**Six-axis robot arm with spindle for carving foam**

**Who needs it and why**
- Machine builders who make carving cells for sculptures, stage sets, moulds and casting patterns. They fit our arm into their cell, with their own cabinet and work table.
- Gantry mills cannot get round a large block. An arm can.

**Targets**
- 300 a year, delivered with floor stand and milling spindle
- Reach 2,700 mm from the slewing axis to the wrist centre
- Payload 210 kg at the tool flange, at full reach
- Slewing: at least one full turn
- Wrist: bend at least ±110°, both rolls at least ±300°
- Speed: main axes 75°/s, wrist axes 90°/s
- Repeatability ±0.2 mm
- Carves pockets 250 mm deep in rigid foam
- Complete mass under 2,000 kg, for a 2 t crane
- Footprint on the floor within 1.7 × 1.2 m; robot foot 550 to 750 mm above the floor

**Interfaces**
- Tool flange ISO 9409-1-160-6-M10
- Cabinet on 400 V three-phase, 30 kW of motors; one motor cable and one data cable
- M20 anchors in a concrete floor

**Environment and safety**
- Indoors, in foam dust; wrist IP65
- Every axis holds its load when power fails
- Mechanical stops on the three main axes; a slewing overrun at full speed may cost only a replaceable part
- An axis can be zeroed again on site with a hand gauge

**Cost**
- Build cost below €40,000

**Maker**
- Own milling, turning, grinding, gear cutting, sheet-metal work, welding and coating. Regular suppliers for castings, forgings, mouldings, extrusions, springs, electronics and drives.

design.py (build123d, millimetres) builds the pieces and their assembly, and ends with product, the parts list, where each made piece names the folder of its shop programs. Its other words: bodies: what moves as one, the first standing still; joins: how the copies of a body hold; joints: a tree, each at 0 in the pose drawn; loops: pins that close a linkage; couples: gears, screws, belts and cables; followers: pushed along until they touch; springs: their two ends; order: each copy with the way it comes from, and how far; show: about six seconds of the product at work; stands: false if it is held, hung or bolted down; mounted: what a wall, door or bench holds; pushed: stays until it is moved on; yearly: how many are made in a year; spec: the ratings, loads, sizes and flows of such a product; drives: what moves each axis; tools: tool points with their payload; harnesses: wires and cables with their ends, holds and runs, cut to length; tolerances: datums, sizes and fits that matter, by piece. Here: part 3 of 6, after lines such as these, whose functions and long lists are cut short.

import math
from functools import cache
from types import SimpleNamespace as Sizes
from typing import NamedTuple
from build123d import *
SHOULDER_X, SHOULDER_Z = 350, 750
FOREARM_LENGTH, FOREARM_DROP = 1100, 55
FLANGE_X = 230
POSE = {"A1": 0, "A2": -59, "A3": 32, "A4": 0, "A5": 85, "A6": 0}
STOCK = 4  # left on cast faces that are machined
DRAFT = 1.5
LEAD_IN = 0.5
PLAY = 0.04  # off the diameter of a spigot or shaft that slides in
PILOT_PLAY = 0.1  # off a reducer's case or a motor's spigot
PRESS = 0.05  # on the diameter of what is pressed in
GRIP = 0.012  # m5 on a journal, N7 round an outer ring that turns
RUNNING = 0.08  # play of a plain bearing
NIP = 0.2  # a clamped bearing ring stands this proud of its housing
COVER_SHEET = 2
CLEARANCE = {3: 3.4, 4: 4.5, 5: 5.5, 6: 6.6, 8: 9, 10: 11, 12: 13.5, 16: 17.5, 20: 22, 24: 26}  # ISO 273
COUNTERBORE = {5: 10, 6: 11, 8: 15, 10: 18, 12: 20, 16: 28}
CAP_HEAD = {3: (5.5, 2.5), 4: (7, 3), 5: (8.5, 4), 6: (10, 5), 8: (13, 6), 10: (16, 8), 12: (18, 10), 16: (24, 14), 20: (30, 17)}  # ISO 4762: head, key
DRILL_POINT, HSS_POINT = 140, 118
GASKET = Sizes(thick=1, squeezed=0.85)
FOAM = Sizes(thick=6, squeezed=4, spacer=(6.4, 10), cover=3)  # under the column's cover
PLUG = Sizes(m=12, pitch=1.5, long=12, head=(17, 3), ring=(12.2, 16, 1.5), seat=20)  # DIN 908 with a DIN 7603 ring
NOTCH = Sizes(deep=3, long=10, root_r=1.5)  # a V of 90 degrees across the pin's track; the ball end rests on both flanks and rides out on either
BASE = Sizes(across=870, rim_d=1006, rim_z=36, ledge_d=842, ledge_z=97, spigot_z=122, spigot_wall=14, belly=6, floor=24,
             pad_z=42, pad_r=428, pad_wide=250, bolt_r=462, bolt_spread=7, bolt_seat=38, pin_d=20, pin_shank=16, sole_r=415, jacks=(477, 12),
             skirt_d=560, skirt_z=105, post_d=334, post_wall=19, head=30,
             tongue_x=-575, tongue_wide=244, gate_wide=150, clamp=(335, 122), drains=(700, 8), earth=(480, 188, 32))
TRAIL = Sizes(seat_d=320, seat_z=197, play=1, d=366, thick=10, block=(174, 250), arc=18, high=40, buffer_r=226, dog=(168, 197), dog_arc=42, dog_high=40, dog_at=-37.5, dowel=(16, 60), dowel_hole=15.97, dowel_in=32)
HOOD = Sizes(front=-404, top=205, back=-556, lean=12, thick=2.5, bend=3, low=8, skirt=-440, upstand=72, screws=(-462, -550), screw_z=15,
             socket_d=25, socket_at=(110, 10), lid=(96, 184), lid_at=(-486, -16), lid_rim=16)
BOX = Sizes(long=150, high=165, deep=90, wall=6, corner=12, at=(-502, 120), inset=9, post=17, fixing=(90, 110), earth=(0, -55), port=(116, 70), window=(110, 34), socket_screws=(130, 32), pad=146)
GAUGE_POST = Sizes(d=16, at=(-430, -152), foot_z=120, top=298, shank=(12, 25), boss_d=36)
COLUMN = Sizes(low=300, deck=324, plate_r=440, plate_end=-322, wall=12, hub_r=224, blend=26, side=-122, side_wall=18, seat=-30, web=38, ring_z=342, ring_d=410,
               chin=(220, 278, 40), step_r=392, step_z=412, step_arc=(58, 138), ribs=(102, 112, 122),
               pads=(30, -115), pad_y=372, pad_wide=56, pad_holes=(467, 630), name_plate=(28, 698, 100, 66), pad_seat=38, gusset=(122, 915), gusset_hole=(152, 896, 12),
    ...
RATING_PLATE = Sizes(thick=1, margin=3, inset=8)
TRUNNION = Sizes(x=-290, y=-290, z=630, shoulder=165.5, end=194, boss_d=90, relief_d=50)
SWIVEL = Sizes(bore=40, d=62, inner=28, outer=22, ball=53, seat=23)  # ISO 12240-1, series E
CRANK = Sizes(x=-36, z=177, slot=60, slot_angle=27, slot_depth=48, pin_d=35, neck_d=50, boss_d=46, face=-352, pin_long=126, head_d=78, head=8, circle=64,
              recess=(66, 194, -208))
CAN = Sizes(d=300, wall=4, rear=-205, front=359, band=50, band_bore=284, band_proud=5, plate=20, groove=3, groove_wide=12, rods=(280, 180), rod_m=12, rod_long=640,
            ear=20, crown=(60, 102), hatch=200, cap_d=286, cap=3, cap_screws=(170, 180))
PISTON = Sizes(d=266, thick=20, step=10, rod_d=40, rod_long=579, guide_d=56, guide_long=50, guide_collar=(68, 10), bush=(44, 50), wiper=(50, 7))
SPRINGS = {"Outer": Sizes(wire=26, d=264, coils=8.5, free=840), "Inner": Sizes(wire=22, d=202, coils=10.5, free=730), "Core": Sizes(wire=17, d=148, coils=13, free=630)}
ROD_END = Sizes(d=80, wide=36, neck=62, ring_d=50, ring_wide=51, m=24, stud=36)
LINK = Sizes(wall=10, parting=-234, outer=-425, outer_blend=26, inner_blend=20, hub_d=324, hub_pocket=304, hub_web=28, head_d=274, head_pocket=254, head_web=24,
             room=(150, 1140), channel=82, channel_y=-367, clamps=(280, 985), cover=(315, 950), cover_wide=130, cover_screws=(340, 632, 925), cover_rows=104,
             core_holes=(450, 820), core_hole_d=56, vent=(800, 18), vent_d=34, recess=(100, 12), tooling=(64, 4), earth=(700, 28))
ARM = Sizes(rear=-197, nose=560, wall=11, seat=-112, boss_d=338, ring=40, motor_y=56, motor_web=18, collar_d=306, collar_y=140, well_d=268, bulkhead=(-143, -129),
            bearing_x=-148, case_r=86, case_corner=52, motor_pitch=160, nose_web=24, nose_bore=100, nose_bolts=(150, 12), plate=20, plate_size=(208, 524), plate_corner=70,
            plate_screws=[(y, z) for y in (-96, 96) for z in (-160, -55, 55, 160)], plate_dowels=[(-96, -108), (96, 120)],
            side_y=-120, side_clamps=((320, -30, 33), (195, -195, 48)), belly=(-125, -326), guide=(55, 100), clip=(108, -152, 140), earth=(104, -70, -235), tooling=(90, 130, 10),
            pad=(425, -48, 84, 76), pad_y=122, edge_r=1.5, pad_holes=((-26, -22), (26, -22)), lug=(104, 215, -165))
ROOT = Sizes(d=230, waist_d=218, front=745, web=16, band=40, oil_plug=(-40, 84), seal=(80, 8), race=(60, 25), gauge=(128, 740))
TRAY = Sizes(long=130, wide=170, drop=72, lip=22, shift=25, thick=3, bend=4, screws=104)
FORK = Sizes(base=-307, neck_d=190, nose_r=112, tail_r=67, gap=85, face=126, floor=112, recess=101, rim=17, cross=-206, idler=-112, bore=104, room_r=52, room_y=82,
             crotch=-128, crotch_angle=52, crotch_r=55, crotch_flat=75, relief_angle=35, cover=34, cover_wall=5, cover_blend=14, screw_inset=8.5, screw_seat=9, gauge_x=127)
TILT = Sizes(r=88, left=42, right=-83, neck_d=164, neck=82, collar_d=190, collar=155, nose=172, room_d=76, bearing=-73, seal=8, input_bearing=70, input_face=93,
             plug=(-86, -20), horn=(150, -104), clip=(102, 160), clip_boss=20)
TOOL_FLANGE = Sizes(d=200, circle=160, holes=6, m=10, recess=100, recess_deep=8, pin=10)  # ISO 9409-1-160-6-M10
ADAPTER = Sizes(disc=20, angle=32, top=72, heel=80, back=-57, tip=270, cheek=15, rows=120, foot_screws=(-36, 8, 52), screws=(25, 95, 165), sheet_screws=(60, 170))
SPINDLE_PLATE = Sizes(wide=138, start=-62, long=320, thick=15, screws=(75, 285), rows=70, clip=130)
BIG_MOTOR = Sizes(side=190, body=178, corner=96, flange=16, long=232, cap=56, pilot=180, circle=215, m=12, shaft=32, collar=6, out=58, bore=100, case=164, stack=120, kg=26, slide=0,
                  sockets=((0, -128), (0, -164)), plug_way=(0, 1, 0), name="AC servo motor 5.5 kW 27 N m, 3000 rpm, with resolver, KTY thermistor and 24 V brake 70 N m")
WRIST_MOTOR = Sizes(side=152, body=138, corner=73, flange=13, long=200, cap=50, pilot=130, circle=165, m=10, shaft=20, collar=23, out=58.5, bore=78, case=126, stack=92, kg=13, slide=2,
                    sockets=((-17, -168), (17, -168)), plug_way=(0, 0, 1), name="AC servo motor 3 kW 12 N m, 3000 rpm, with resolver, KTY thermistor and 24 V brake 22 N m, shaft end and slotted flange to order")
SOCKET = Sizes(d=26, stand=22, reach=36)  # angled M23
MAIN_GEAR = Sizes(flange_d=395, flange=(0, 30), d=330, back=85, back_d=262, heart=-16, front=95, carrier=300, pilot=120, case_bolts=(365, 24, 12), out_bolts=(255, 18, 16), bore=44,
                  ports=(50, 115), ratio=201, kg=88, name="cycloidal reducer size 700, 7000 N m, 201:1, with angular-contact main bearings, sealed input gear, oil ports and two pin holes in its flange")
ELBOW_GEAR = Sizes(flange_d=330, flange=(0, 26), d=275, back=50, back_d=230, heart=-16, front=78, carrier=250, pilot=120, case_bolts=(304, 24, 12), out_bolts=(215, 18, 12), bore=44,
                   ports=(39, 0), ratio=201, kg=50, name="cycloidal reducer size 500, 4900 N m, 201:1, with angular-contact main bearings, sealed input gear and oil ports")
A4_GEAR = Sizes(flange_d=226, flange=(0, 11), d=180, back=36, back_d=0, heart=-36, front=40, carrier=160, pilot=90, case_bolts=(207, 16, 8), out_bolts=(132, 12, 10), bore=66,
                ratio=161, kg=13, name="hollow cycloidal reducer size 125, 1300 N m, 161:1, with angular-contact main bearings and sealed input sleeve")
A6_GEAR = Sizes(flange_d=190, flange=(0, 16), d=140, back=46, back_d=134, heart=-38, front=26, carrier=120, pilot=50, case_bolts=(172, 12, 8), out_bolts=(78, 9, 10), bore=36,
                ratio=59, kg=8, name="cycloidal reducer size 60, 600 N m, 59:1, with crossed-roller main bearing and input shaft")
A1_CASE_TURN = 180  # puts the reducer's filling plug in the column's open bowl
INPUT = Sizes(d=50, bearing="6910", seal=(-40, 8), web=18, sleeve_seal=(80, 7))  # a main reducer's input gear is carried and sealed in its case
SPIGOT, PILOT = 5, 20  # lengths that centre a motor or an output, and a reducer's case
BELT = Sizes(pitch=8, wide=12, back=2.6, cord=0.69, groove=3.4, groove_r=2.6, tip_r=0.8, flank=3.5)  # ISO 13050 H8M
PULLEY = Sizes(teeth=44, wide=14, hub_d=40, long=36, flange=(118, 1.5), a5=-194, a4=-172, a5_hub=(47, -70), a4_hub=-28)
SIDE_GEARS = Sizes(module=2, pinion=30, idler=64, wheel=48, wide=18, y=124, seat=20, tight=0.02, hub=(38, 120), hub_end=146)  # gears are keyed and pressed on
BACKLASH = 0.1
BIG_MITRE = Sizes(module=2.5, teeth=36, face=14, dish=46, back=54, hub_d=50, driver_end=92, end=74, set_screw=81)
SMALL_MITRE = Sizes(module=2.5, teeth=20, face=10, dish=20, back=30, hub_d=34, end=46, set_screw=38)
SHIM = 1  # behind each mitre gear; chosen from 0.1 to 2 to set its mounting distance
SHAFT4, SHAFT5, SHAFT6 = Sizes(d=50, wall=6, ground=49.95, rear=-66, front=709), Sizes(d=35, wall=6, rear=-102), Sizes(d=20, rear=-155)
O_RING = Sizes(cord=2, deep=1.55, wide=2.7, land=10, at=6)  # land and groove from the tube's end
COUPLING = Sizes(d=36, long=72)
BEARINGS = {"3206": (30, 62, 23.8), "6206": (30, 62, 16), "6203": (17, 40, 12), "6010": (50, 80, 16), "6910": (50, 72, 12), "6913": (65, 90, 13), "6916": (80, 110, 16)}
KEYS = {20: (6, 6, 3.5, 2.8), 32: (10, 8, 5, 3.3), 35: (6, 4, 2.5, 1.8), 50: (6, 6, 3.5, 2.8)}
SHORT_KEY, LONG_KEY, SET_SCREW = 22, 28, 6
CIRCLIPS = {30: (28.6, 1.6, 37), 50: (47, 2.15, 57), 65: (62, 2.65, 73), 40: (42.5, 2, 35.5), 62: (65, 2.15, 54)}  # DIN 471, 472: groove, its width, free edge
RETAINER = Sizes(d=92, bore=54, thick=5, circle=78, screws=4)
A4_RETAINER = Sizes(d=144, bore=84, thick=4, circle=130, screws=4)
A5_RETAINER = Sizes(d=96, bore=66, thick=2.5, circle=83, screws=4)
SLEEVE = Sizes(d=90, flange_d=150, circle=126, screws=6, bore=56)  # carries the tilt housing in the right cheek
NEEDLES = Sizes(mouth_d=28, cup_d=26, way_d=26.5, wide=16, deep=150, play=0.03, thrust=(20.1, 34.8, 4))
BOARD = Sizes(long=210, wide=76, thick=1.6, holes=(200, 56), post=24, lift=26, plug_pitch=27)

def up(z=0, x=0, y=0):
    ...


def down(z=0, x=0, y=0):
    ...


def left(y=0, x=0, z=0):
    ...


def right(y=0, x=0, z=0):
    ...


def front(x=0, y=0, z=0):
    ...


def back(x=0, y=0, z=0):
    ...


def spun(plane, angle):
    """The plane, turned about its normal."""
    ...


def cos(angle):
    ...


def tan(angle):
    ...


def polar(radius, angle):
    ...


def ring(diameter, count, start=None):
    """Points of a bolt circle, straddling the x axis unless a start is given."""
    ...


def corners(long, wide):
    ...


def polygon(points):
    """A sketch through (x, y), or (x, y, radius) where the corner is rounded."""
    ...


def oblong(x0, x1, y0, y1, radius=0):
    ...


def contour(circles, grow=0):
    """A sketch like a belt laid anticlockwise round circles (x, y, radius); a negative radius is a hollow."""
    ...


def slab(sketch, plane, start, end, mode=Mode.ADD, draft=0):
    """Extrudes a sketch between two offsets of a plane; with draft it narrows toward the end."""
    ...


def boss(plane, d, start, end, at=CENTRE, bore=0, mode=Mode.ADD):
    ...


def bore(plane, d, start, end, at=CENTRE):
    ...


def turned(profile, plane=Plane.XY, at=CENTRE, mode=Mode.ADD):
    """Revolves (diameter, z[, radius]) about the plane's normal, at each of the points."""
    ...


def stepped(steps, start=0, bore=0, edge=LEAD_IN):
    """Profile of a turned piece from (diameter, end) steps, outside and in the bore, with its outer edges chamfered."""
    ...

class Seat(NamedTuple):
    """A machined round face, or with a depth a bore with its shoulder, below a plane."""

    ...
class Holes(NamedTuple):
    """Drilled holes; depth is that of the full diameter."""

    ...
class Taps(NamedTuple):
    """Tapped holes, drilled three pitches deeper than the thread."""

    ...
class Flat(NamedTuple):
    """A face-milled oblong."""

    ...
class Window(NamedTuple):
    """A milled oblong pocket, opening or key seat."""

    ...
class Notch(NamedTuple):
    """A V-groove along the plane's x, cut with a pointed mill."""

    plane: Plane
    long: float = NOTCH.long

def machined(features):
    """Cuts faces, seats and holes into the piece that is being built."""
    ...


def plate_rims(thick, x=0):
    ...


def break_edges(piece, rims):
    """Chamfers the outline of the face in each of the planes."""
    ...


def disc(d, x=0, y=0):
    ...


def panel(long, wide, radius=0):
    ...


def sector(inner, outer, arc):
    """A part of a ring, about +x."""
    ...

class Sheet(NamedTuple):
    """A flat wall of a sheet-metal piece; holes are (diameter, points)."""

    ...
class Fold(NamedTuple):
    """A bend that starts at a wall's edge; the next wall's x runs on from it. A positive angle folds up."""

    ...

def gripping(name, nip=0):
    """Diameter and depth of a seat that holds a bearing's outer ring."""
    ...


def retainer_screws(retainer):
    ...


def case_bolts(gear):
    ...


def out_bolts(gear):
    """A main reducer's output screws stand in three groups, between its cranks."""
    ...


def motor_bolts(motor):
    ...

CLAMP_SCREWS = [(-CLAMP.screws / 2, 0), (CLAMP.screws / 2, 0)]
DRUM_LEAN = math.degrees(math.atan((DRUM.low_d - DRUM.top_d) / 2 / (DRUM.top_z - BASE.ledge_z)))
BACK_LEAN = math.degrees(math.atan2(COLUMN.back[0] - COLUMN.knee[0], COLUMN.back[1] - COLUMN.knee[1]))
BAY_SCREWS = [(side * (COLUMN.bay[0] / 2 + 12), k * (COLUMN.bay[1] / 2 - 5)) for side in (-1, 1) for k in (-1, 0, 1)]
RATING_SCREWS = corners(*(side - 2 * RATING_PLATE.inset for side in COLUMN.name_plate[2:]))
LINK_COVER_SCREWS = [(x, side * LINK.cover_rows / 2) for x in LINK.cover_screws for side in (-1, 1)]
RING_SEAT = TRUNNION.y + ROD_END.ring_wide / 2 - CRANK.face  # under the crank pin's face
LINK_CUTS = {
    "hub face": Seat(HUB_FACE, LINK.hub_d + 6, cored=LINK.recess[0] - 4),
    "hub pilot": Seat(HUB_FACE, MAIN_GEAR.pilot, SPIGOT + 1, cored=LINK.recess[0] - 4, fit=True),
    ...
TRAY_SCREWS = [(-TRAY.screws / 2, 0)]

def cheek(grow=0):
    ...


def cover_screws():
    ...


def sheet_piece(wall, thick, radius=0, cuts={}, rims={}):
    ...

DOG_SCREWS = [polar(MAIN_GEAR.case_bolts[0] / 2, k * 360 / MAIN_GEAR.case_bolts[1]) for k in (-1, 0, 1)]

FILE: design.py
DOG_DOWELS = [k * 180 / MAIN_GEAR.case_bolts[1] for k in (-1, 1)]  # between the screws, in blind holes; they take the stop's 110 kN into the reducer's flange
DOG_CUTS = {"screw holes": Holes(up(TRAIL.dog_high), CLEARANCE[12], TRAIL.dog_high + 1, DOG_SCREWS),
            "dowel holes": Holes(down(), TRAIL.dowel_hole, TRAIL.dowel_in + 1, [polar(MAIN_GEAR.case_bolts[0] / 2, a) for a in DOG_DOWELS], reamed=True, point=HSS_POINT)}


def make_trailing_ring():
    with BuildPart() as plate:
        slab(disc(TRAIL.d) + sector(TRAIL.seat_d / 2, TRAIL.block[1] + 4, TRAIL.arc), up(), 0, TRAIL.thick)
        bore(up(), TRAIL.seat_d + TRAIL.play, 0, TRAIL.thick)
    return plate.part


def make_trailing_block():
    with BuildPart() as block:
        slab(sector(*TRAIL.block, TRAIL.arc), up(), 0, TRAIL.high)
    return block.part


def make_stop_dog():
    with BuildPart() as dog:
        slab(sector(*TRAIL.dog, TRAIL.dog_arc), up(), 0, TRAIL.dog_high)
        machined(DOG_CUTS)
    return dog.part


BOX_SEAT = Plane(left(BASE.tongue_wide / 2 + HOOD.thick, *BOX.at).location * Rot(0, 0, HOOD.lean))
BOX_LID_SCREWS = corners(BOX.long - 2 * BOX.inset, BOX.high - 2 * BOX.inset)
BOX_SOCKET = back(-BOX.long / 2 - 1, 0, BOX.deep / 2 + 2)
HOOD_BACK = Plane(Pos(HOOD.back, 0, HOOD.top - HOOD.thick - HOOD.bend) * Rot(0, 0, 180) * Rot(0, 90 - HOOD.lean, 0) * Pos(0, 0, HOOD.bend + HOOD.thick))
HOOD_LID_SCREWS = corners(*(side - HOOD.lid_rim for side in HOOD.lid))
HOOD_CUTS = {"lid screws": Taps(up(HOOD.thick, *HOOD.lid_at), 5, HOOD.thick + 2, HOOD_LID_SCREWS)}


def hood_sheet():
    h, half, middle = HOOD, BASE.tongue_wide / 2 - HOOD.bend, (HOOD.front + HOOD.back) / 2
    eave = h.top - h.thick - h.bend
    outline = [(h.back, eave), (h.front, eave), (h.front, BASE.spigot_z), (h.skirt, BASE.ledge_z), (h.skirt, h.low, 3), (h.back - 4 - (eave - h.low) * tan(h.lean), h.low, 3), (h.back - 4, eave - 2)]
    on_box = lambda points: [(p.X, p.Z) for p in map(BOX_SEAT.from_local_coords, points)]
    folds = []
    for hand in (1, -1):
        flat = lambda points, *radius: [(eave - z, hand * (middle - x), *rest, *radius) for x, z, *rest in points]
        holes = [(CLEARANCE[6], flat([(x, h.screw_z) for x in h.screws] + (on_box([*corners(*BOX.fixing), BOX.earth]) if hand > 0 else [])))]
        folds.append(Fold((middle, hand * half), hand * 90, h.front - h.back, -90, Sheet(flat(outline), holes, [flat(on_box(corners(*BOX.port)), 20)] if hand > 0 else [])))
    strip = lambda long: [(0, -half), (long, -half, 3), (long, half, 3), (0, half)]
    folds.append(Fold((h.back, 0), 180, 2 * half, h.lean - 90, Sheet(strip(eave - h.low), [(h.socket_d + 0.3, [h.socket_at])])))
    folds.append(Fold((h.front, 0), 0, 2 * half, 90 - round(DRUM_LEAN), Sheet(strip(h.upstand))))
    hatch = [(h.lid_at[0] + x, h.lid_at[1] + y, 8) for x, y in corners(*(side - 2 * h.lid_rim for side in h.lid))]
    return Sheet([(h.back, -half), (h.front, -half), (h.front, half), (h.back, half)], windows=[hatch], folds=folds)


def make_junction_hood():
    return sheet_piece(hood_sheet(), HOOD.thick, HOOD.bend, HOOD_CUTS)


BOX_CUTS = {
    "floor": Flat(down(), BOX.long + 8, BOX.high + 8),
    "fixing holes": Holes(down(), CLEARANCE[6], BOX.wall + 1, [(x, -y) for x, y in (*corners(*BOX.fixing), BOX.earth)]),
    "lid face": Flat(up(BOX.deep), BOX.long + 14, BOX.high + 8),
    "lid screws": Taps(up(BOX.deep), 5, 12, BOX_LID_SCREWS),
    "socket face": Flat(BOX_SOCKET, BOX.high, BOX.deep + 12),
    "socket window": Window(BOX_SOCKET, *BOX.window, 6, BOX.wall + 6),
    "socket screws": Taps(BOX_SOCKET, 4, BOX.wall + 6, corners(*BOX.socket_screws)),
}


def box_casting():
    b, top = BOX, BOX.deep + STOCK / 2
    with BuildSketch() as room:
        add(panel(b.long - 2 * b.wall, b.high - 2 * b.wall))
        with Locations(*corners(b.long, b.high)):
            RectangleRounded(2 * b.post, 2 * b.post, 6, mode=Mode.SUBTRACT)
    with BuildPart() as box:
        slab(panel(b.long, b.high, b.corner), up(), top, -STOCK / 2, draft=DRAFT)
        slab(oblong(-b.long / 2 - 5, 0, -b.pad / 2, b.pad / 2, 4), up(), top, -STOCK / 2, draft=DRAFT)
        slab(room.sketch, up(), top, b.wall, Mode.SUBTRACT, DRAFT)
        slab(panel(*b.port, 20), up(), b.wall, -STOCK, Mode.SUBTRACT, 2 * DRAFT)
    return box.part


def make_connector_box():
    with BuildPart() as box:
        add(box_casting())
        machined(BOX_CUTS)
    return box.part


BOX_LID = Sheet([(*p, BOX.corner) for p in corners(BOX.long, BOX.high)], [(CLEARANCE[5], BOX_LID_SCREWS)])
HOOD_LID = Sheet([(*p, 6) for p in corners(*HOOD.lid)], [(CLEARANCE[5], HOOD_LID_SCREWS)])
RATING_SHEET = Sheet([(*p, 2) for p in corners(*(side - 2 * RATING_PLATE.margin for side in COLUMN.name_plate[2:]))], [(CLEARANCE[3], RATING_SCREWS)])
COVER_HALF = COLUMN.bay[0] / 2 + 22
REAR_COVER = Sheet([(-COVER_HALF, -COLUMN.bay_at[1]), (COVER_HALF, -COLUMN.bay_at[1]), (COVER_HALF, COLUMN.bay[1] / 2 + 12, 6), (-COVER_HALF, COLUMN.bay[1] / 2 + 12, 6)], [(CLEARANCE[6], BAY_SCREWS)],
                   folds=[Fold((0, -COLUMN.bay_at[1]), -90, 2 * COVER_HALF, -round(BACK_LEAN),
                               Sheet([(0, -COVER_HALF), (20, -COVER_HALF), (COLUMN.apron / 2, 30 - COVER_HALF), (COLUMN.apron, 30 - COVER_HALF, 6), (COLUMN.apron, COVER_HALF, 6), (0, COVER_HALF)]))])
BAY_GASKET = Sheet([(*p, 6) for p in corners(2 * COVER_HALF, COLUMN.bay[1] + 24)], [(FOAM.spacer[1], BAY_SCREWS)], [[(*p, 10) for p in corners(*COLUMN.bay[:2])]])
LINK_COVER = Sheet([(x, side * LINK.cover_wide / 2, 8) for x, side in zip(LINK.cover + LINK.cover[::-1], (-1, -1, 1, 1))], [(CLEARANCE[6], LINK_COVER_SCREWS)])
LINK_COVER_RIMS = plate_rims(COVER_SHEET, sum(LINK.cover) / 2)
TRAY_EDGE = [(0, -TRAY.wide / 2), (0, TRAY.wide / 2)]
CABLE_TRAY = Sheet([(-TRAY.long / 2, -25, 6), (TRAY.long / 2 - 24, -TRAY.shift - TRAY.wide / 2), (TRAY.long / 2, -TRAY.shift - TRAY.wide / 2), (TRAY.long / 2, TRAY.wide / 2 - TRAY.shift), (TRAY.long / 2 - 24, TRAY.wide / 2 - TRAY.shift), (-TRAY.long / 2, 25, 6)],
                   [(CLEARANCE[6], TRAY_SCREWS + CLAMP_SCREWS)],
                   folds=[Fold((TRAY.long / 2, -TRAY.shift), 0, TRAY.wide, 90, Sheet([*TRAY_EDGE, (TRAY.drop, TRAY.wide / 2), (TRAY.drop, -TRAY.wide / 2)],
                               folds=[Fold((TRAY.drop, 0), 0, TRAY.wide, 90, Sheet([*TRAY_EDGE, (TRAY.lip, TRAY.wide / 2, 5), (TRAY.lip, -TRAY.wide / 2, 5)]))]))])


def make_box_lid():
    return sheet_piece(BOX_LID, COVER_SHEET)


def make_hood_lid():
    return sheet_piece(HOOD_LID, COVER_SHEET)


def make_rating_plate():
    return sheet_piece(RATING_SHEET, RATING_PLATE.thick)


def make_column_cover():
    return sheet_piece(REAR_COVER, FOAM.cover, FOAM.cover)


def make_column_gasket():
    return sheet_piece(BAY_GASKET, FOAM.thick)


def make_link_cover():
    return sheet_piece(LINK_COVER, COVER_SHEET, rims=LINK_COVER_RIMS)


def make_cable_tray():
    return sheet_piece(CABLE_TRAY, TRAY.thick, TRAY.bend)


def make_wrist_gasket():
    with BuildPart() as gasket:
        slab(cheek(), up(), 0, GASKET.thick)
        slab(cheek(-FORK.rim), up(), 0, GASKET.thick, Mode.SUBTRACT)
        bore(up(), CLEARANCE[5], 0, GASKET.thick, cover_screws())
    return gasket.part


def turned_piece(profile, cuts={}):
    with BuildPart() as piece:
        turned(profile)
        machined(cuts)
    return piece.part


POST_PROFILE = stepped([(GAUGE_POST.shank[0] + PLAY, 0), (GAUGE_POST.d, GAUGE_POST.top - GAUGE_POST.foot_z)], -GAUGE_POST.shank[1])
POST_CUTS = {"notch": Notch(up(GAUGE_POST.top - GAUGE_POST.foot_z), GAUGE_POST.d + NOTCH.long)}


def make_gauge_post():
    """Pressed into the base with its notch pointing at A1."""
    return turned_piece(POST_PROFILE, POST_CUTS)


# ================================================================ counterbalance
def can_outline(grow=0):
    a, b, c, d = ((*p, CAN.ear) for p in corners(*CAN.rods))
    return contour([a, (0, *CAN.crown), b, c, (0, -CAN.crown[0], CAN.crown[1]), d], grow)


def tube_groove(plane):
    return Seat(plane, CAN.d + 1, CAN.groove, over=1, keep=CAN.d + 1 - 2 * CAN.groove_wide)


TIE_RODS = corners(*CAN.rods)
REAR_PLATE_CUTS = {"tube groove": tube_groove(up(CAN.plate)), "tie rod holes": Holes(up(CAN.plate), CLEARANCE[12], CAN.plate + 1, TIE_RODS),
                   "cap screws": Taps(up(CAN.plate), 8, CAN.plate + 3, corners(*CAN.cap_screws))}
FRONT_PLATE_CUTS = {"tube groove": tube_groove(up(CAN.plate)), "tie rod holes": REAR_PLATE_CUTS["tie rod holes"], "guide seat": Seat(up(CAN.plate), PISTON.guide_d, CAN.plate + 0.5, cored=50, fit=True)}
CAN_PLATE_RIMS = plate_rims(CAN.plate)
BAND_SIDES = {"left": front(TRUNNION.shoulder), "right": back(-TRUNNION.shoulder)}
JOURNAL_LONG = TRUNNION.end - TRUNNION.shoulder
BAND_CUTS = {"front groove": tube_groove(up(CAN.band / 2)), "rear groove": tube_groove(down(-CAN.band / 2)), "tie rod holes": Holes(up(CAN.band / 2), CLEARANCE[12], CAN.band + 1, TIE_RODS),
             **{f"{side} journal end": Flat(plane.offset(JOURNAL_LONG), CAN.band + 4, CAN.band + 4) for side, plane in BAND_SIDES.items()},
             **{f"{side} journal": Seat(plane, 1.5 * CAN.band, fit=True, over=JOURNAL_LONG, keep=SWIVEL.bore - PLAY / 2) for side, plane in BAND_SIDES.items()}}
BAND_RIMS = {"front rim": up(CAN.band / 2), "rear rim": down(-CAN.band / 2)}
REAR_TUBE, FRONT_TUBE = (abs(end) - CAN.band / 2 + 2 * CAN.groove for end in (CAN.rear, CAN.front))
WIPER_Z = PISTON.guide_collar[1] - PISTON.wiper[1]
GUIDE_PROFILE = stepped([(PISTON.guide_d - 1, -CAN.plate), (PISTON.guide_d + PRESS, 0), PISTON.guide_collar], -PISTON.guide_long, [(PISTON.bush[0], WIPER_Z), (PISTON.wiper[0], PISTON.guide_collar[1])])

# the pin's neck clamps the rod end's ring against its seat in the link
CRANK_PIN_PROFILE = stepped([(CRANK.pin_d - PLAY / 2, ROD_END.ring_wide - RING_SEAT), (CRANK.neck_d - PLAY / 2, NIP), (CRANK.head_d, CRANK.head)], -CRANK.pin_long, edge=1)
CRANK_PIN_CUTS = {"screw holes": Holes(up(CRANK.head), CLEARANCE[6], CRANK.head + 1, LINK_CUTS["crank pin screws"].at)}
PISTON_SEATS = [s.d - 2 * s.wire - 2 for s in SPRINGS.values()]
PISTON_PROFILE = stepped([(PISTON.d, 0), *((d, k * PISTON.step) for k, d in enumerate(PISTON_SEATS, 1))], -PISTON.thick, [(CLEARANCE[20], PISTON.step), (PISTON.rod_d + PLAY, len(SPRINGS) * PISTON.step)])
SPRING_SEAT_PROFILE = stepped([(d, k * PISTON.step) for k, d in enumerate(PISTON_SEATS, 1)], 0, PISTON.guide_d - 1 + PILOT_PLAY, edge=1)
PISTON_ROD_CUTS = {"piston screw": Taps(down(), 20, 40), "rod end": Taps(up(PISTON.rod_long), ROD_END.m, ROD_END.stud + 6)}


def can_plate(opening, cuts):
    with BuildPart() as plate:
        slab(can_outline(), up(), 0, CAN.plate)
        break_edges(plate, CAN_PLATE_RIMS)
        bore(up(), opening, 0, CAN.plate)
        machined(cuts)
    return plate.part


def make_balancer_rear_plate():
    return can_plate(CAN.hatch, REAR_PLATE_CUTS)


def make_balancer_front_plate():
    return can_plate(FRONT_PLATE_CUTS["guide seat"].cored, FRONT_PLATE_CUTS)


def make_balancer_end_cap():
    with BuildPart() as cap:
        boss(up(), CAN.cap_d, 0, CAN.cap)
        bore(up(), CLEARANCE[8], 0, CAN.cap, corners(*CAN.cap_screws))
    return cap.part


def band_outline():
    """With a stub on each side, from which its journal is milled."""
    return can_outline(CAN.band_proud) + panel(2 * (TRUNNION.end + STOCK), CAN.band) - disc(CAN.band_bore)


def make_trunnion_band():
    with BuildPart() as band:
        slab(band_outline(), up(), -CAN.band / 2, CAN.band / 2)
        machined(BAND_CUTS)
        break_edges(band, BAND_RIMS)
    return band.part


def plain_tube(d, wall, long, cuts={}):
    with BuildPart() as tube:
        boss(up(), d, 0, long, bore=d - 2 * wall)
        machined(cuts)
    return tube.part


def make_balancer_rear_tube():
    return plain_tube(CAN.d, CAN.wall, REAR_TUBE)


def make_balancer_front_tube():
    return plain_tube(CAN.d, CAN.wall, FRONT_TUBE)


def make_rod_guide():
    return turned_piece(GUIDE_PROFILE)


def make_crank_pin():
    return turned_piece(CRANK_PIN_PROFILE, CRANK_PIN_CUTS)


def make_spring_piston():
    return turned_piece(PISTON_PROFILE)


def make_spring_seat():
    """Centres the springs' front ends on the rod guide; they press it against the front plate."""
    return turned_piece(SPRING_SEAT_PROFILE)


def make_piston_rod():
    return plain_tube(PISTON.rod_d, PISTON.rod_d / 2, PISTON.rod_long, PISTON_ROD_CUTS)


CRANK_AT = (Pos(SHOULDER_X - TRUNNION.x, 0, SHOULDER_Z - TRUNNION.z) * Rot(0, POSE["A2"], 0) * Pos(CRANK.x, 0, CRANK.z)).position  # seen from the trunnions
PISTON_X = CRANK_AT.length - ROD_END.neck - PISTON.rod_long - PISTON.step
SPRING_SEAT = {name: PISTON_X + k * PISTON.step for k, name in enumerate(SPRINGS)}
SPRING_LONG = {name: CAN.front - PISTON_X - 2 * k * PISTON.step for k, name in enumerate(SPRINGS)}


def make_outer_spring():
    return plain_tube(SPRINGS["Outer"].d, SPRINGS["Outer"].wire, SPRING_LONG["Outer"])


def make_inner_spring():
    return plain_tube(SPRINGS["Inner"].d, SPRINGS["Inner"].wire, SPRING_LONG["Inner"])


def make_core_spring():
    return plain_tube(SPRINGS["Core"].d, SPRINGS["Core"].wire, SPRING_LONG["Core"])


# ================================================================ wrist transmission
def flank(module, teeth):
    """An involute flank of 20 degrees from root to tip, as (radius, half angle of the tooth)."""
    pitch = module * teeth / 2
    base, root = pitch * cos(20), pitch - 1.25 * module
    involute = lambda r: math.degrees(math.tan(math.acos(min(base / r, 1))) - math.acos(min(base / r, 1)))
    half = 90 / teeth - math.degrees(BACKLASH / 2 / pitch) + involute(pitch)
    return [(r, half - involute(r)) for r in (root + 2.25 * module * k / 4 for k in range(5))]


def toothed(points, teeth):
    """The outline of a gear with a tooth on +x."""
    with BuildSketch() as sketch:
        with BuildLine():
            for k in range(teeth):
                rise, fall, following = ([Vector(polar(r, 360 * n / teeth + side * a)) for r, a in points] for n, side in ((k, -1), (k, 1), (k + 1, -1)))
                add([Edge.make_spline(rise), Edge.make_line(rise[-1], fall[-1]), Edge.make_spline(fall), Edge.make_line(fall[0], following[0])])
        make_face()
    return sketch.sketch


def tip_d(module, teeth):
    return module * (teeth + 2)


def keyway(d, start, end):
    """A hub's keyway on +x."""
    wide, _, _, depth = KEYS[d]
    slab(oblong(0, d / 2 + depth, -wide / 2, wide / 2), up(), start, end, Mode.SUBTRACT)


def o_ring_groove(d, z):
    """In a hub's bore."""
    bore(up(z), d + 2 * O_RING.deep, -O_RING.wide / 2, O_RING.wide / 2)


def key_seat(d, z, long):
    """A shaft's key seat on +x."""
    wide, _, depth, _ = KEYS[d]
    return Window(Plane((d / 2, 0, z), (0, 0, 1), (1, 0, 0)), long, wide, wide / 2, depth)


def set_screw_hole(hub_d, bore_d, z):
    return Taps(back(-hub_d / 2, 0, z), 6, (hub_d - bore_d) / 2 + 3)


class Gear(NamedTuple):
    profile: list
    module: float
    teeth: int
    face: tuple
    keyed: float = 0
    cuts: dict = {}


def gear_piece(gear):
    with BuildPart() as piece:
        turned(gear.profile)
        with BuildSketch(up(gear.face[0])):
            Circle(tip_d(gear.module, gear.teeth) / 2 + 2)
            add(toothed(flank(gear.module, gear.teeth), gear.teeth), mode=Mode.SUBTRACT)
        extrude(amount=gear.face[1] - gear.face[0], mode=Mode.SUBTRACT)
        if gear.keyed:
            keyway(gear.keyed, min(p[1] for p in gear.profile), max(p[1] for p in gear.profile))
        machined(gear.cuts)
    return piece.part


PULLEY_D = PULLEY.teeth * BELT.pitch / math.pi - 2 * BELT.cord


def pulley_outline(grow=0):
    """Grooves and teeth, with a groove on +x."""
    b, pitch = BELT, 360 / PULLEY.teeth
    floor, tip = PULLEY_D / 2 - b.groove + b.groove_r, PULLEY_D / 2 - b.tip_r
    side = math.degrees(b.flank / tip)
    return contour([(*polar(r, k * pitch + a), size) for k in range(PULLEY.teeth) for r, a, size in ((tip, -side, b.tip_r), (floor, 0, -b.groove_r), (tip, side, b.tip_r))], grow)


class Pulley(NamedTuple):
    profile: list
    start: float
    keyed: float
    cuts: dict = {}


def pulley_piece(pulley):
    with BuildPart() as piece:
        turned(pulley.profile)
        slab(disc(PULLEY_D + 4) - pulley_outline(), up(), pulley.start, PULLEY.wide, Mode.SUBTRACT)
        keyway(pulley.keyed, pulley.start, max(z for _, z in pulley.profile))
        machined(pulley.cuts)
    return piece.part


def clip_groove(d, z, side):
    """The steps of a circlip's groove that starts (side 1) or ends (side -1) at z."""
    groove_d, wide, _ = CIRCLIPS[d]
    return (z if side > 0 else z - wide), (groove_d, z + wide if side > 0 else z)


PULLEY_RIM, PULLEY_FLANGE = (math.ceil(PULLEY_D), PULLEY.wide), (PULLEY.flange[0], PULLEY.wide + PULLEY.flange[1])
WHEEL4_SEAT, WHEEL5_SEAT = ARM.bearing_x - PULLEY.a4, PULLEY.a4 - PULLEY.a5
WHEEL4_LONG, WHEEL5_LONG = PULLEY.a4_hub - PULLEY.a4, PULLEY.a5_hub[1] - PULLEY.a5
WHEEL4_CLIP, WHEEL4_GROOVE = clip_groove(65, WHEEL4_SEAT + BEARINGS["6913"][2], 1)
WHEEL5_CLIP, WHEEL5_GROOVE = clip_groove(50, WHEEL5_SEAT + BEARINGS["6910"][2], 1)
MOTOR_PULLEY = Pulley(stepped([PULLEY_RIM, (PULLEY.hub_d, PULLEY.long)], 0, WRIST_MOTOR.shaft), 0, WRIST_MOTOR.shaft)
A4_PULLEY = Pulley(stepped([PULLEY_RIM, PULLEY_FLANGE, (A5_RETAINER.d, WHEEL4_SEAT - A4_RETAINER.thick - 1.5), (A4_RETAINER.bore - 2, WHEEL4_SEAT - 1.5), (73, WHEEL4_SEAT),
                            (65 + GRIP, WHEEL4_CLIP), WHEEL4_GROOVE, (64.8, WHEEL4_LONG)], NIP,
                           [gripping("6910"), (66, BEARINGS["6910"][2] + 4), (SHAFT4.d + 1, SHAFT4.rear - PULLEY.a4), (SHAFT4.d, WHEEL4_LONG)]),
                   NIP, SHAFT4.d, {"retainer screws": Taps(down(NIP), 5, 11, retainer_screws(A5_RETAINER))})
A5_PULLEY = Pulley(stepped([PULLEY_RIM, PULLEY_FLANGE, (56, WHEEL5_SEAT), (50 + GRIP, WHEEL5_CLIP), WHEEL5_GROOVE, (49.8, WHEEL5_CLIP + 6), (PULLEY.a5_hub[0], WHEEL5_LONG)], 0,
                           [(COUPLING.d + 2, SHAFT5.rear - PULLEY.a5), (SHAFT5.d + PLAY, WHEEL5_LONG)]),
                   0, SHAFT5.d, {"screw ways": Holes(down(), 11, PULLEY_FLANGE[1] + 1, ring(A5_RETAINER.circle, A5_RETAINER.screws, 0))})

# the gears in the cheeks measure z from the wrist's middle plane
SIDE_FACE = (SIDE_GEARS.y, SIDE_GEARS.y + SIDE_GEARS.wide)
SIDE_BEARING = FORK.floor - BEARINGS["3206"][2]
IDLER_BEARING = SIDE_GEARS.y + 3
IDLER_CLIP, IDLER_GROOVE = clip_groove(40, IDLER_BEARING + BEARINGS["6203"][2], 1)
SIDE_CLIP, SIDE_GROOVE = clip_groove(30, SIDE_BEARING, -1)
JOURNAL = [(29.8, SIDE_CLIP), SIDE_GROOVE, (30 + GRIP, FORK.floor), (SIDE_GEARS.hub[0], SIDE_GEARS.y)]
SEAT_D, WHEEL_SHAFT_END = SIDE_GEARS.seat + SIDE_GEARS.tight, SIDE_GEARS.hub_end - 0.5
PINION_HEAD = (tip_d(SIDE_GEARS.module, SIDE_GEARS.pinion), SIDE_FACE[1])
BIG_KEY, SMALL_KEY, WHEEL_KEY = (BIG_MITRE.dish + BIG_MITRE.end + SHIM) / 2, (SMALL_MITRE.dish + SMALL_MITRE.end + SHIM) / 2, (SIDE_GEARS.hub[1] + SIDE_GEARS.hub_end) / 2
A5_PINION = Gear(stepped([(SEAT_D, BIG_MITRE.end), *JOURNAL, PINION_HEAD], BIG_MITRE.dish + SHIM + 0.5), SIDE_GEARS.module, SIDE_GEARS.pinion, SIDE_FACE,
                 cuts={"end screw": Taps(down(BIG_MITRE.dish + SHIM + 0.5), 8, 16), "key seat": key_seat(SIDE_GEARS.seat, BIG_KEY, SHORT_KEY)})
A6_PINION = Gear(stepped([(SEAT_D, SMALL_MITRE.end), *JOURNAL, PINION_HEAD], SMALL_MITRE.dish + 0.5), SIDE_GEARS.module, SIDE_GEARS.pinion, SIDE_FACE,
                 cuts={"key seat": key_seat(SIDE_GEARS.seat, SMALL_KEY, SHORT_KEY)})
IDLER = Gear(stepped([(tip_d(SIDE_GEARS.module, SIDE_GEARS.idler), SIDE_FACE[1])], SIDE_FACE[0], [(34, IDLER_BEARING), (40 - GRIP, IDLER_CLIP), IDLER_GROOVE, (40.2, SIDE_FACE[1])]), SIDE_GEARS.module, SIDE_GEARS.idler, SIDE_FACE)
SIDE_WHEEL = Gear(stepped([(SIDE_GEARS.hub[0], SIDE_FACE[0]), (tip_d(SIDE_GEARS.module, SIDE_GEARS.wheel), SIDE_FACE[1]), (SIDE_GEARS.hub[0], SIDE_GEARS.hub_end)], SIDE_GEARS.hub[1], SIDE_GEARS.seat),
                  SIDE_GEARS.module, SIDE_GEARS.wheel, SIDE_FACE, SIDE_GEARS.seat)
CENTRE_SHAFT_PROFILE = stepped([(SEAT_D, SMALL_MITRE.end), *JOURNAL[:-1], SIDE_GEARS.hub, (SEAT_D, WHEEL_SHAFT_END)], SMALL_MITRE.dish + 0.5)
CENTRE_SHAFT_CUTS = {"end screw": Taps(up(WHEEL_SHAFT_END), 8, 16), "mitre key seat": key_seat(SIDE_GEARS.seat, SMALL_KEY, SHORT_KEY), "wheel key seat": key_seat(SIDE_GEARS.seat, WHEEL_KEY, SHORT_KEY)}
IDLER_PIN_PROFILE = stepped([(16 - PLAY / 2, FORK.floor), (23, IDLER_BEARING), (17 + GRIP, IDLER_CLIP - 0.3)], FORK.floor - 7, CLEARANCE[8])
# the A5 reducer alone locates the tilt housing: the other bearing's inner ring floats on the sleeve
SLEEVE_PROFILE = stepped([(BEARINGS["6916"][0] - PLAY / 2, -TILT.right - TILT.seal), (SLEEVE.d - PLAY, FORK.recess), (SLEEVE.flange_d, FORK.floor - NIP)], -TILT.bearing - BEARINGS["6916"][2] - 1,
                         [(SLEEVE.bore, SIDE_BEARING), (BEARINGS["3206"][1], FORK.floor - NIP)])
SLEEVE_CUTS = {"screw holes": Holes(up(FORK.floor - NIP), CLEARANCE[8], FORK.floor - FORK.recess + 1, ring(SLEEVE.circle, SLEEVE.screws)), "retainer screws": Taps(up(FORK.floor - NIP), 5, 12, retainer_screws(RETAINER))}
CARRIER_FLANGE = FOREARM_LENGTH + FORK.base - ROOT.front - A4_GEAR.front
CARRIER_NOSE = FORK.base - FORK.cross + BIG_MITRE.back + SHIM
CARRIER_PROFILE = stepped([(FORK.bore - PILOT_PLAY, 0), (A4_GEAR.carrier, CARRIER_FLANGE)], CARRIER_NOSE, [(gripping("6010")[0], CARRIER_NOSE + BEARINGS["6010"][2]), (72, CARRIER_FLANGE - SPIGOT - 1), (A4_GEAR.pilot, CARRIER_FLANGE)])
CARRIER_CUTS = {"screw holes": Holes(up(CARRIER_FLANGE), CLEARANCE[10], CARRIER_FLANGE + 1, out_bolts(A4_GEAR))}
COUPLING_PROFILE = stepped([(COUPLING.d, COUPLING.long)], 0, SHAFT6.d + PLAY)
COUPLING_CUTS = {"set screw": set_screw_hole(COUPLING.d, SHAFT6.d, PULLEY.long / 2)}

# the three long shafts measure z from their rear ends
MITRE_X = FOREARM_LENGTH + FORK.cross
A5_TUBE_END = SMALL_MITRE.end + NEEDLES.thrust[2]  # from the mitre gears' apex
SHAFT_LONG = {4: SHAFT4.front - SHAFT4.rear, 5: MITRE_X - A5_TUBE_END - SHAFT5.rear, 6: MITRE_X - SMALL_MITRE.dish - 1 - SHAFT6.rear}
SHAFT_KEYS = {4: (18, SHAFT_LONG[4] - O_RING.land - 18), 5: (16, SHAFT_LONG[5] - 31), 6: (18, MITRE_X - SMALL_KEY - SHAFT6.rear)}
SHAFT_CUTS = {n: {"rear key seat": key_seat(s.d, SHAFT_KEYS[n][0], rear), "front key seat": key_seat(s.d, SHAFT_KEYS[n][1], fore)}
              for n, s, rear, fore in ((4, SHAFT4, LONG_KEY, LONG_KEY), (5, SHAFT5, SHORT_KEY, SHORT_KEY), (6, SHAFT6, LONG_KEY, SHORT_KEY))}
CUP_Z = (NEEDLES.deep - NEEDLES.wide, SHAFT_LONG[5] - NEEDLES.deep)
MOUTH_Z = SHAFT_LONG[5] - NEEDLES.wide - LEAD_IN
SHAFT5_ENDS = {"front": up(SHAFT_LONG[5]), "rear": down()}
NEEDLE_SEATS = {"mouth": Holes(SHAFT5_ENDS["front"], NEEDLES.mouth_d - GRIP, SHAFT_LONG[5] - MOUTH_Z, point=HSS_POINT),
                **{f"{end} cup seat": Holes(face, NEEDLES.cup_d - GRIP, NEEDLES.deep, point=HSS_POINT) for end, face in SHAFT5_ENDS.items()}}
NEEDLE_WAYS = {f"{end} way": Holes(face, NEEDLES.way_d, CUP_Z[0], point=HSS_POINT) for end, face in SHAFT5_ENDS.items()}
SHAFT_PROFILES = {n: [(d - 2 * LEAD_IN, 0), (d, 3 * LEAD_IN), (d, SHAFT_LONG[n] - 3 * LEAD_IN), (d - 2 * LEAD_IN, SHAFT_LONG[n]), (hole, SHAFT_LONG[n]), (hole, 0)]
                  for n, d, hole in ((4, SHAFT4.ground, SHAFT4.d - 2 * SHAFT4.wall), (5, SHAFT5.d, SHAFT5.d - 2 * SHAFT5.wall), (6, SHAFT6.d, 0))}


def make_a4_pulley():
    return pulley_piece(A4_PULLEY)


def make_a5_pulley():
    return pulley_piece(A5_PULLEY)


def make_a5_pinion_shaft():
    return gear_piece(A5_PINION)


def make_a6_pinion_shaft():
    return gear_piece(A6_PINION)


def make_idler_gear():
    return gear_piece(IDLER)


def make_side_gear():
    return gear_piece(SIDE_WHEEL)


def make_centre_shaft():
    return turned_piece(CENTRE_SHAFT_PROFILE, CENTRE_SHAFT_CUTS)


def make_idler_pin():
    return turned_piece(IDLER_PIN_PROFILE)


def make_tilt_sleeve():
    return turned_piece(SLEEVE_PROFILE, SLEEVE_CUTS)


def make_mitre_carrier():
    return turned_piece(CARRIER_PROFILE, CARRIER_CUTS)


def make_shaft_coupling():
    with BuildPart() as coupling:
        turned(COUPLING_PROFILE)
        keyway(SHAFT6.d, 0, COUPLING.long)
        machined(COUPLING_CUTS)
    return coupling.part


def retainer_piece(size):
    with BuildPart() as retainer:
        boss(up(), size.d, 0, size.thick, bore=size.bore)
        bore(up(), CLEARANCE[5], 0, size.thick, retainer_screws(size))
    return retainer.part


def make_bearing_retainer():
    return retainer_piece(RETAINER)


def make_a4_pulley_retainer():
    return retainer_piece(A4_RETAINER)


def make_a5_pulley_retainer():
    return retainer_piece(A5_RETAINER)


def make_a4_drive_shaft():
    return turned_piece(SHAFT_PROFILES[4], SHAFT_CUTS[4])


def make_a5_drive_shaft():
    return turned_piece(SHAFT_PROFILES[5], SHAFT_CUTS[5] | NEEDLE_SEATS | NEEDLE_WAYS)


def make_a6_drive_shaft():
    return turned_piece(SHAFT_PROFILES[6], SHAFT_CUTS[6])


WRIST_MOTORS = [(0, k * ARM.motor_pitch) for k in (1, -1, 0)]  # A4 above, A5 below, A6 in line
MOTOR_PLATE_CUTS = {
    "motor pilot": Seat(up(ARM.plate), WRIST_MOTOR.pilot, ARM.plate + 0.5, cored=WRIST_MOTOR.pilot - 6, fit=True),
    # the A4 and A5 motors slide outward to tension their belts
    **{f"A{n} motor slide": Window(up(ARM.plate, *spot).rotated((0, 0, 90)), WRIST_MOTOR.pilot + 2 * WRIST_MOTOR.slide, WRIST_MOTOR.pilot, WRIST_MOTOR.pilot / 2, ARM.plate + 0.5, WRIST_MOTOR.pilot - 6)
       for n, spot in zip((4, 5), WRIST_MOTORS)},
    "motor screws": Taps(up(ARM.plate), WRIST_MOTOR.m, ARM.plate + 3, [(x, y + z) for _, z in WRIST_MOTORS for x, y in motor_bolts(WRIST_MOTOR)]),
    "screw holes": Holes(up(ARM.plate), CLEARANCE[8], ARM.plate + 1, ARM.plate_screws),
    "dowel holes": Holes(up(ARM.plate), 8.02, ARM.plate + 1, ARM.plate_dowels, reamed=True),
}
MOTOR_PLATE_RIMS = plate_rims(ARM.plate)


def make_motor_plate():
    with BuildPart() as plate:
        slab(panel(*ARM.plate_size, ARM.plate_corner), up(), 0, ARM.plate)
        break_edges(plate, MOTOR_PLATE_RIMS)
        machined(MOTOR_PLATE_CUTS)
    return plate.part


# ================================================================ tool flange and spindle adapter
FLANGE_THICK = FLANGE_X - TILT.nose - A6_GEAR.front
FLANGE_HOLES, FLANGE_PIN = ring(TOOL_FLANGE.circle, TOOL_FLANGE.holes, 0), [(0, TOOL_FLANGE.circle / 2)]
FLANGE_FLOOR = FLANGE_THICK - TOOL_FLANGE.recess_deep
TOOL_FLANGE_PROFILE = stepped([(TOOL_FLANGE.d, FLANGE_THICK)], 0, [(A6_GEAR.pilot, FLANGE_FLOOR), (TOOL_FLANGE.recess, FLANGE_THICK)], edge=1)
TOOL_FLANGE_CUTS = {
    "counterbores": Seat(up(FLANGE_FLOOR), COUNTERBORE[10], 11, out_bolts(A6_GEAR), over=1),
    "screw holes": Holes(up(FLANGE_FLOOR - 11), CLEARANCE[10], FLANGE_FLOOR - 10, out_bolts(A6_GEAR)),
    "tool screws": Taps(up(FLANGE_THICK), TOOL_FLANGE.m, 18, FLANGE_HOLES),
    "pin hole": Holes(up(FLANGE_THICK), TOOL_FLANGE.pin, 13, FLANGE_PIN, reamed=True),
    "notch": Notch(spun(back(-TOOL_FLANGE.d / 2, 0, FLANGE_THICK / 2), 90)),
}
ADAPTER_FEET = [(side * ADAPTER.rows / 2, y) for side in (-1, 1) for y in ADAPTER.foot_screws]
ADAPTER_DISC_PROFILE = stepped([(TOOL_FLANGE.recess - PLAY, 0), (TOOL_FLANGE.d, ADAPTER.disc)], -SPIGOT - 1, edge=1)
ADAPTER_DISC_CUTS = {
    "counterbores": Seat(down(), COUNTERBORE[8], 9, [(x, -y) for x, y in ADAPTER_FEET], over=1),
    "cheek screw holes": Holes(down(9), CLEARANCE[8], ADAPTER.disc - 8, [(x, -y) for x, y in ADAPTER_FEET]),
    "flange screw holes": Holes(down(), CLEARANCE[TOOL_FLANGE.m], ADAPTER.disc + 1, FLANGE_HOLES),
    "pin hole": Holes(down(), TOOL_FLANGE.pin + 0.02, ADAPTER.disc + 1, [(x, -y) for x, y in FLANGE_PIN], reamed=True),
}
# a cheek lies flat: x along the flange's axis, y toward the spindle
CHEEK_SLOPE = Plane((ADAPTER.heel, ADAPTER.top, ADAPTER.cheek / 2), (*polar(1, -ADAPTER.angle), 0), (*polar(1, 90 - ADAPTER.angle), 0))
CHEEK_OUTLINE = [(ADAPTER.disc, ADAPTER.back), (ADAPTER.tip, ADAPTER.back), (ADAPTER.tip, ADAPTER.top - (ADAPTER.tip - ADAPTER.heel) * tan(ADAPTER.angle)), (ADAPTER.heel, ADAPTER.top), (ADAPTER.disc, ADAPTER.top)]
CHEEK_CUTS = {
    "foot screws": Taps(back(ADAPTER.disc, 0, ADAPTER.cheek / 2), 8, 18, [(-y, 0) for y in ADAPTER.foot_screws]),
    "plate screws": Taps(CHEEK_SLOPE, 8, 18, [(x, 0) for x in ADAPTER.screws]),
    "sheet screws": Taps(right(ADAPTER.back, 0, ADAPTER.cheek / 2), 5, 12, [(x, 0) for x in ADAPTER.sheet_screws]),
}
ADAPTER_SHEET_SCREWS = [(x, side * ADAPTER.rows / 2) for x in ADAPTER.sheet_screws for side in (-1, 1)]
ADAPTER_SHEET = Sheet([(x, side * (ADAPTER.rows + ADAPTER.cheek) / 2, 3) for x, side in ((ADAPTER.disc + 1, -1), (ADAPTER.tip, -1), (ADAPTER.tip, 1), (ADAPTER.disc + 1, 1))], [(CLEARANCE[5], ADAPTER_SHEET_SCREWS)])
PLATE_SCREWS = [(x, side * ADAPTER.rows / 2) for x in ADAPTER.screws for side in (-1, 1)]
SPINDLE_SCREWS = [(SPINDLE_PLATE.start + x, side * SPINDLE_PLATE.rows / 2) for x in SPINDLE_PLATE.screws for side in (-1, 1)]
SPINDLE_PLATE_BLANK = Sheet([(SPINDLE_PLATE.start + SPINDLE_PLATE.long / 2 + x, y, 6) for x, y in corners(SPINDLE_PLATE.long, SPINDLE_PLATE.wide)])
SPINDLE_PLATE_CUTS = {
    "counterbores": Seat(down(), COUNTERBORE[8], 8.5, SPINDLE_SCREWS, over=1),
    "screw holes": Holes(down(), CLEARANCE[8], SPINDLE_PLATE.thick + 1, SPINDLE_SCREWS + PLATE_SCREWS),
    "clip screw": Taps(left(SPINDLE_PLATE.wide / 2, SPINDLE_PLATE.clip, SPINDLE_PLATE.thick / 2), 6, 13),
}
SPINDLE_PLATE_RIMS = plate_rims(SPINDLE_PLATE.thick, SPINDLE_PLATE.start + SPINDLE_PLATE.long / 2)


def make_tool_flange():
    return turned_piece(TOOL_FLANGE_PROFILE, TOOL_FLANGE_CUTS)


def make_adapter_disc():
    return turned_piece(ADAPTER_DISC_PROFILE, ADAPTER_DISC_CUTS)


def make_adapter_cheek():
    return sheet_piece(Sheet(CHEEK_OUTLINE), ADAPTER.cheek, cuts=CHEEK_CUTS)


def make_adapter_cover():
    return sheet_piece(ADAPTER_SHEET, COVER_SHEET)


def make_spindle_plate():
    return sheet_piece(SPINDLE_PLATE_BLANK, SPINDLE_PLATE.thick, cuts=SPINDLE_PLATE_CUTS, rims=SPINDLE_PLATE_RIMS)


def make_resolver_board():
    """Digitises the six resolvers."""
    with BuildPart() as board:
        slab(panel(BOARD.long, BOARD.wide), up(), 0, BOARD.thick)
        bore(up(), 3.2, 0, BOARD.thick, corners(*BOARD.holes))
    return board.part


# ================================================================ bought: motors, reducers, spindle
def bevelled(wide, high, bevel):
    """An oblong with its corners cut at 45 degrees and softened."""
    x, y = wide / 2, high / 2
    return polygon([(*p, 4) for p in ((x, y - bevel), (x - bevel, y), (bevel - x, y), (-x, y - bevel), (-x, bevel - y), (bevel - x, -y), (x - bevel, -y), (x, bevel - y))])


def angled_socket(foot, mouth):
    """A round socket that rises from a foot and opens at a mouth."""
    slab(panel(SOCKET.d + 2, SOCKET.d + 2, 5), foot, -5, SOCKET.stand + SOCKET.d / 2 + 1)
    turned(stepped([(SOCKET.d - 3, -12), (SOCKET.d, 0)], -SOCKET.reach), mouth)


def motor_sockets(motor):
    """Foot and mouth of the power socket, then of the resolver's."""
    feet = [Vector(motor.body / 2, y, z) for y, z in motor.sockets]
    return [(front(*foot), Plane(foot + Vector(SOCKET.stand, 0, 0) + Vector(motor.plug_way) * SOCKET.reach, (1, 0, 0), motor.plug_way)) for foot in feet]


def motor_stack(motor):
    """Where the windings begin and end."""
    return -motor.flange - 22 - motor.stack, -motor.flange - 22


def make_motor_housing(motor):
    m = motor
    bevel, shield = m.body - m.corner * math.sqrt(2), m.cap - m.long
    with BuildPart() as housing:
        slab(bevelled(m.body - 4, m.body - 4, bevel - 2), up(), shield, -m.long, draft=3)
        fillet(housing.edges().group_by(Axis.Z)[0], 0.8)
        slab(bevelled(m.body, m.body, bevel), up(), shield, -m.flange)
        for angle in (0, 90, 180, 270):
            with BuildSketch(up(shield + 8).rotated((0, 0, angle))):
                with Locations(*[(m.body / 2, y) for y in (-18, 0, 18)]):
                    Rectangle(5, 6)
            extrude(amount=-m.flange - shield - 20, mode=Mode.SUBTRACT)
        slab(panel(m.side, m.side, 14), up(), -m.flange, 0)
        with BuildSketch():
            with Locations(*motor_bolts(m)):
                SlotCenterToCenter(2 * m.slide, CLEARANCE[m.m], rotation=90) if m.slide else Circle(CLEARANCE[m.m] / 2)
        extrude(amount=-m.flange, mode=Mode.SUBTRACT)
        turned(stepped([(m.pilot - PILOT_PLAY, SPIGOT)]))
        turned(stepped([(28, -m.long)], -m.long - 7, edge=1.5))
        cap_screws = ring(2 * m.corner - 28, 4)
        boss(down(-m.long), CAP_HEAD[5][0], 0, 3, cap_screws)
        bore(down(-m.long), CAP_HEAD[5][1], 0.5, 3, cap_screws)
        for foot, mouth in motor_sockets(m):
            angled_socket(foot, mouth)
        journal = m.shaft + 8 + RUNNING
        turned([(0, SPIGOT), (journal, SPIGOT), (journal, -m.flange - 6), (m.case, -m.flange - 6), (m.case, shield + 4), (journal, shield + 4), (journal, shield - 6),
                (m.case - 10, shield - 6), (m.case - 10, 4 - m.long), (0, 4 - m.long)], mode=Mode.SUBTRACT)
    return housing.part


def make_motor_stator(motor):
    low, high = motor_stack(motor)
    heads = (motor.case - 14, motor.bore + 10)
    with BuildPart() as stator:
        boss(up(), motor.case, low, high, bore=motor.bore)
        turned([(heads[0], low - 12, 5), (heads[0], high + 12, 5), (heads[1], high + 12, 5), (heads[1], low - 12, 5)])
    return stator.part


def make_motor_rotor(motor):
    m, (low, high) = motor, motor_stack(motor)
    wide, tall, depth, _ = KEYS[m.shaft]
    with BuildPart() as rotor:
        turned(stepped([(20, m.cap - m.long - 34), (m.shaft + 8, low), (m.bore - 1.6, high), (m.shaft + 8, m.collar), (m.shaft - PLAY / 2, m.out)], 7 - m.long))
        slab(oblong(m.shaft / 2 - depth, m.shaft / 2 - depth + tall, -wide / 2, wide / 2), up(), m.collar + 4, m.out - 4)
        bore(up(m.out), 8, -19, 0)
    return rotor.part


def make_motor_brake(motor):
    with BuildPart() as brake:
        boss(up(motor.cap - motor.long), motor.case - 10, -32, -6, bore=motor.shaft + 10)
    return brake.part


def make_motor_resolver(motor):
    with BuildPart() as resolver:
        boss(up(-motor.long), 52, 4, 16, bore=21)
    return resolver.part


def reducer_races(gear):
    """Outside diameter and width of the main bearings, and where each begins."""
    wide = (gear.front - gear.heart) // 6
    return (gear.d + gear.carrier) / 2 + 2, wide, (gear.heart + 2, gear.front - 12 - wide)


def oil_ports(gear):
    """Where a main reducer is drained and filled."""
    z, on_back = gear.ports
    seats = [right(1 - gear.d / 2, 0, z), down(-gear.back, 0, on_back) if on_back else left(gear.d / 2 - 1, 0, z)]
    return [Taps(seat, PLUG.m, PLUG.long, fine=PLUG.pitch) for seat in seats]

def make_reducer_case(gear):
    g, (race_d, wide, races) = gear, reducer_races(gear)
    d, running, nose = g.d - PILOT_PLAY, g.carrier + RUNNING, g.front - 3
    rear = [(g.bore + 2, g.heart - 1), (g.bore + 2, -g.back), (g.back_d, -g.back), (d, -PILOT - 20)] if g.back_d else [(d - 2, -g.back), (d, 1 - g.back)]
    with BuildPart() as case:
        turned([(running, g.heart - 1 if g.back_d else -g.back), *rear, (d, g.flange[0]), (g.flange_d, g.flange[0]), (g.flange_d, g.flange[1]), (d, g.flange[1]), (d, nose - 1), (d - 2, nose), (running, nose)])
        bore(up(), CLEARANCE[g.case_bolts[2]], *g.flange, case_bolts(g))
        for start, long in (*((z, wide) for z in races), (nose - 7, 7)):
            bore(up(start), race_d, 0, long)
        if g in (MAIN_GEAR, ELBOW_GEAR):
            bore(up(), INPUT.d + 2, -g.back, g.heart)
            bore(up(), BEARINGS[INPUT.bearing][1], INPUT.seal[0], g.heart)
            for port in oil_ports(g):
                machined({"seat": Seat(port.plane, PLUG.seat - 2), "thread": port, "way": Holes(port.plane, PLUG.m - PLUG.pitch, g.back + g.heart)})
        if g is MAIN_GEAR:
            bore(down(-g.back), BIG_MOTOR.pilot, -SPIGOT - 1, 0)
            bore(down(-g.back), BIG_MOTOR.m, -26, 0, motor_bolts(BIG_MOTOR))
            bore(up(), TRAIL.dowel[0] + PILOT_PLAY, *g.flange, [polar(g.case_bolts[0] / 2, a - TRAIL.dog_at - A1_CASE_TURN) for a in DOG_DOWELS])
    return case.part


def make_reducer_bearing(gear):
    race_d, wide, _ = reducer_races(gear)
    return turned_piece(stepped([(race_d, wide)], 0, gear.carrier + RUNNING))


def make_lip_seal(bore_d, d, wide):
    with BuildPart() as seal:
        turned([(d, 0), (d, wide), (bore_d + 1, wide), (bore_d, 2), (bore_d + 3, 1), (bore_d + 4, wide - 2), (d - 3, wide - 2), (d - 3, 0)])
    return seal.part


A4_SEAL_Z = A4_GEAR.front - 20
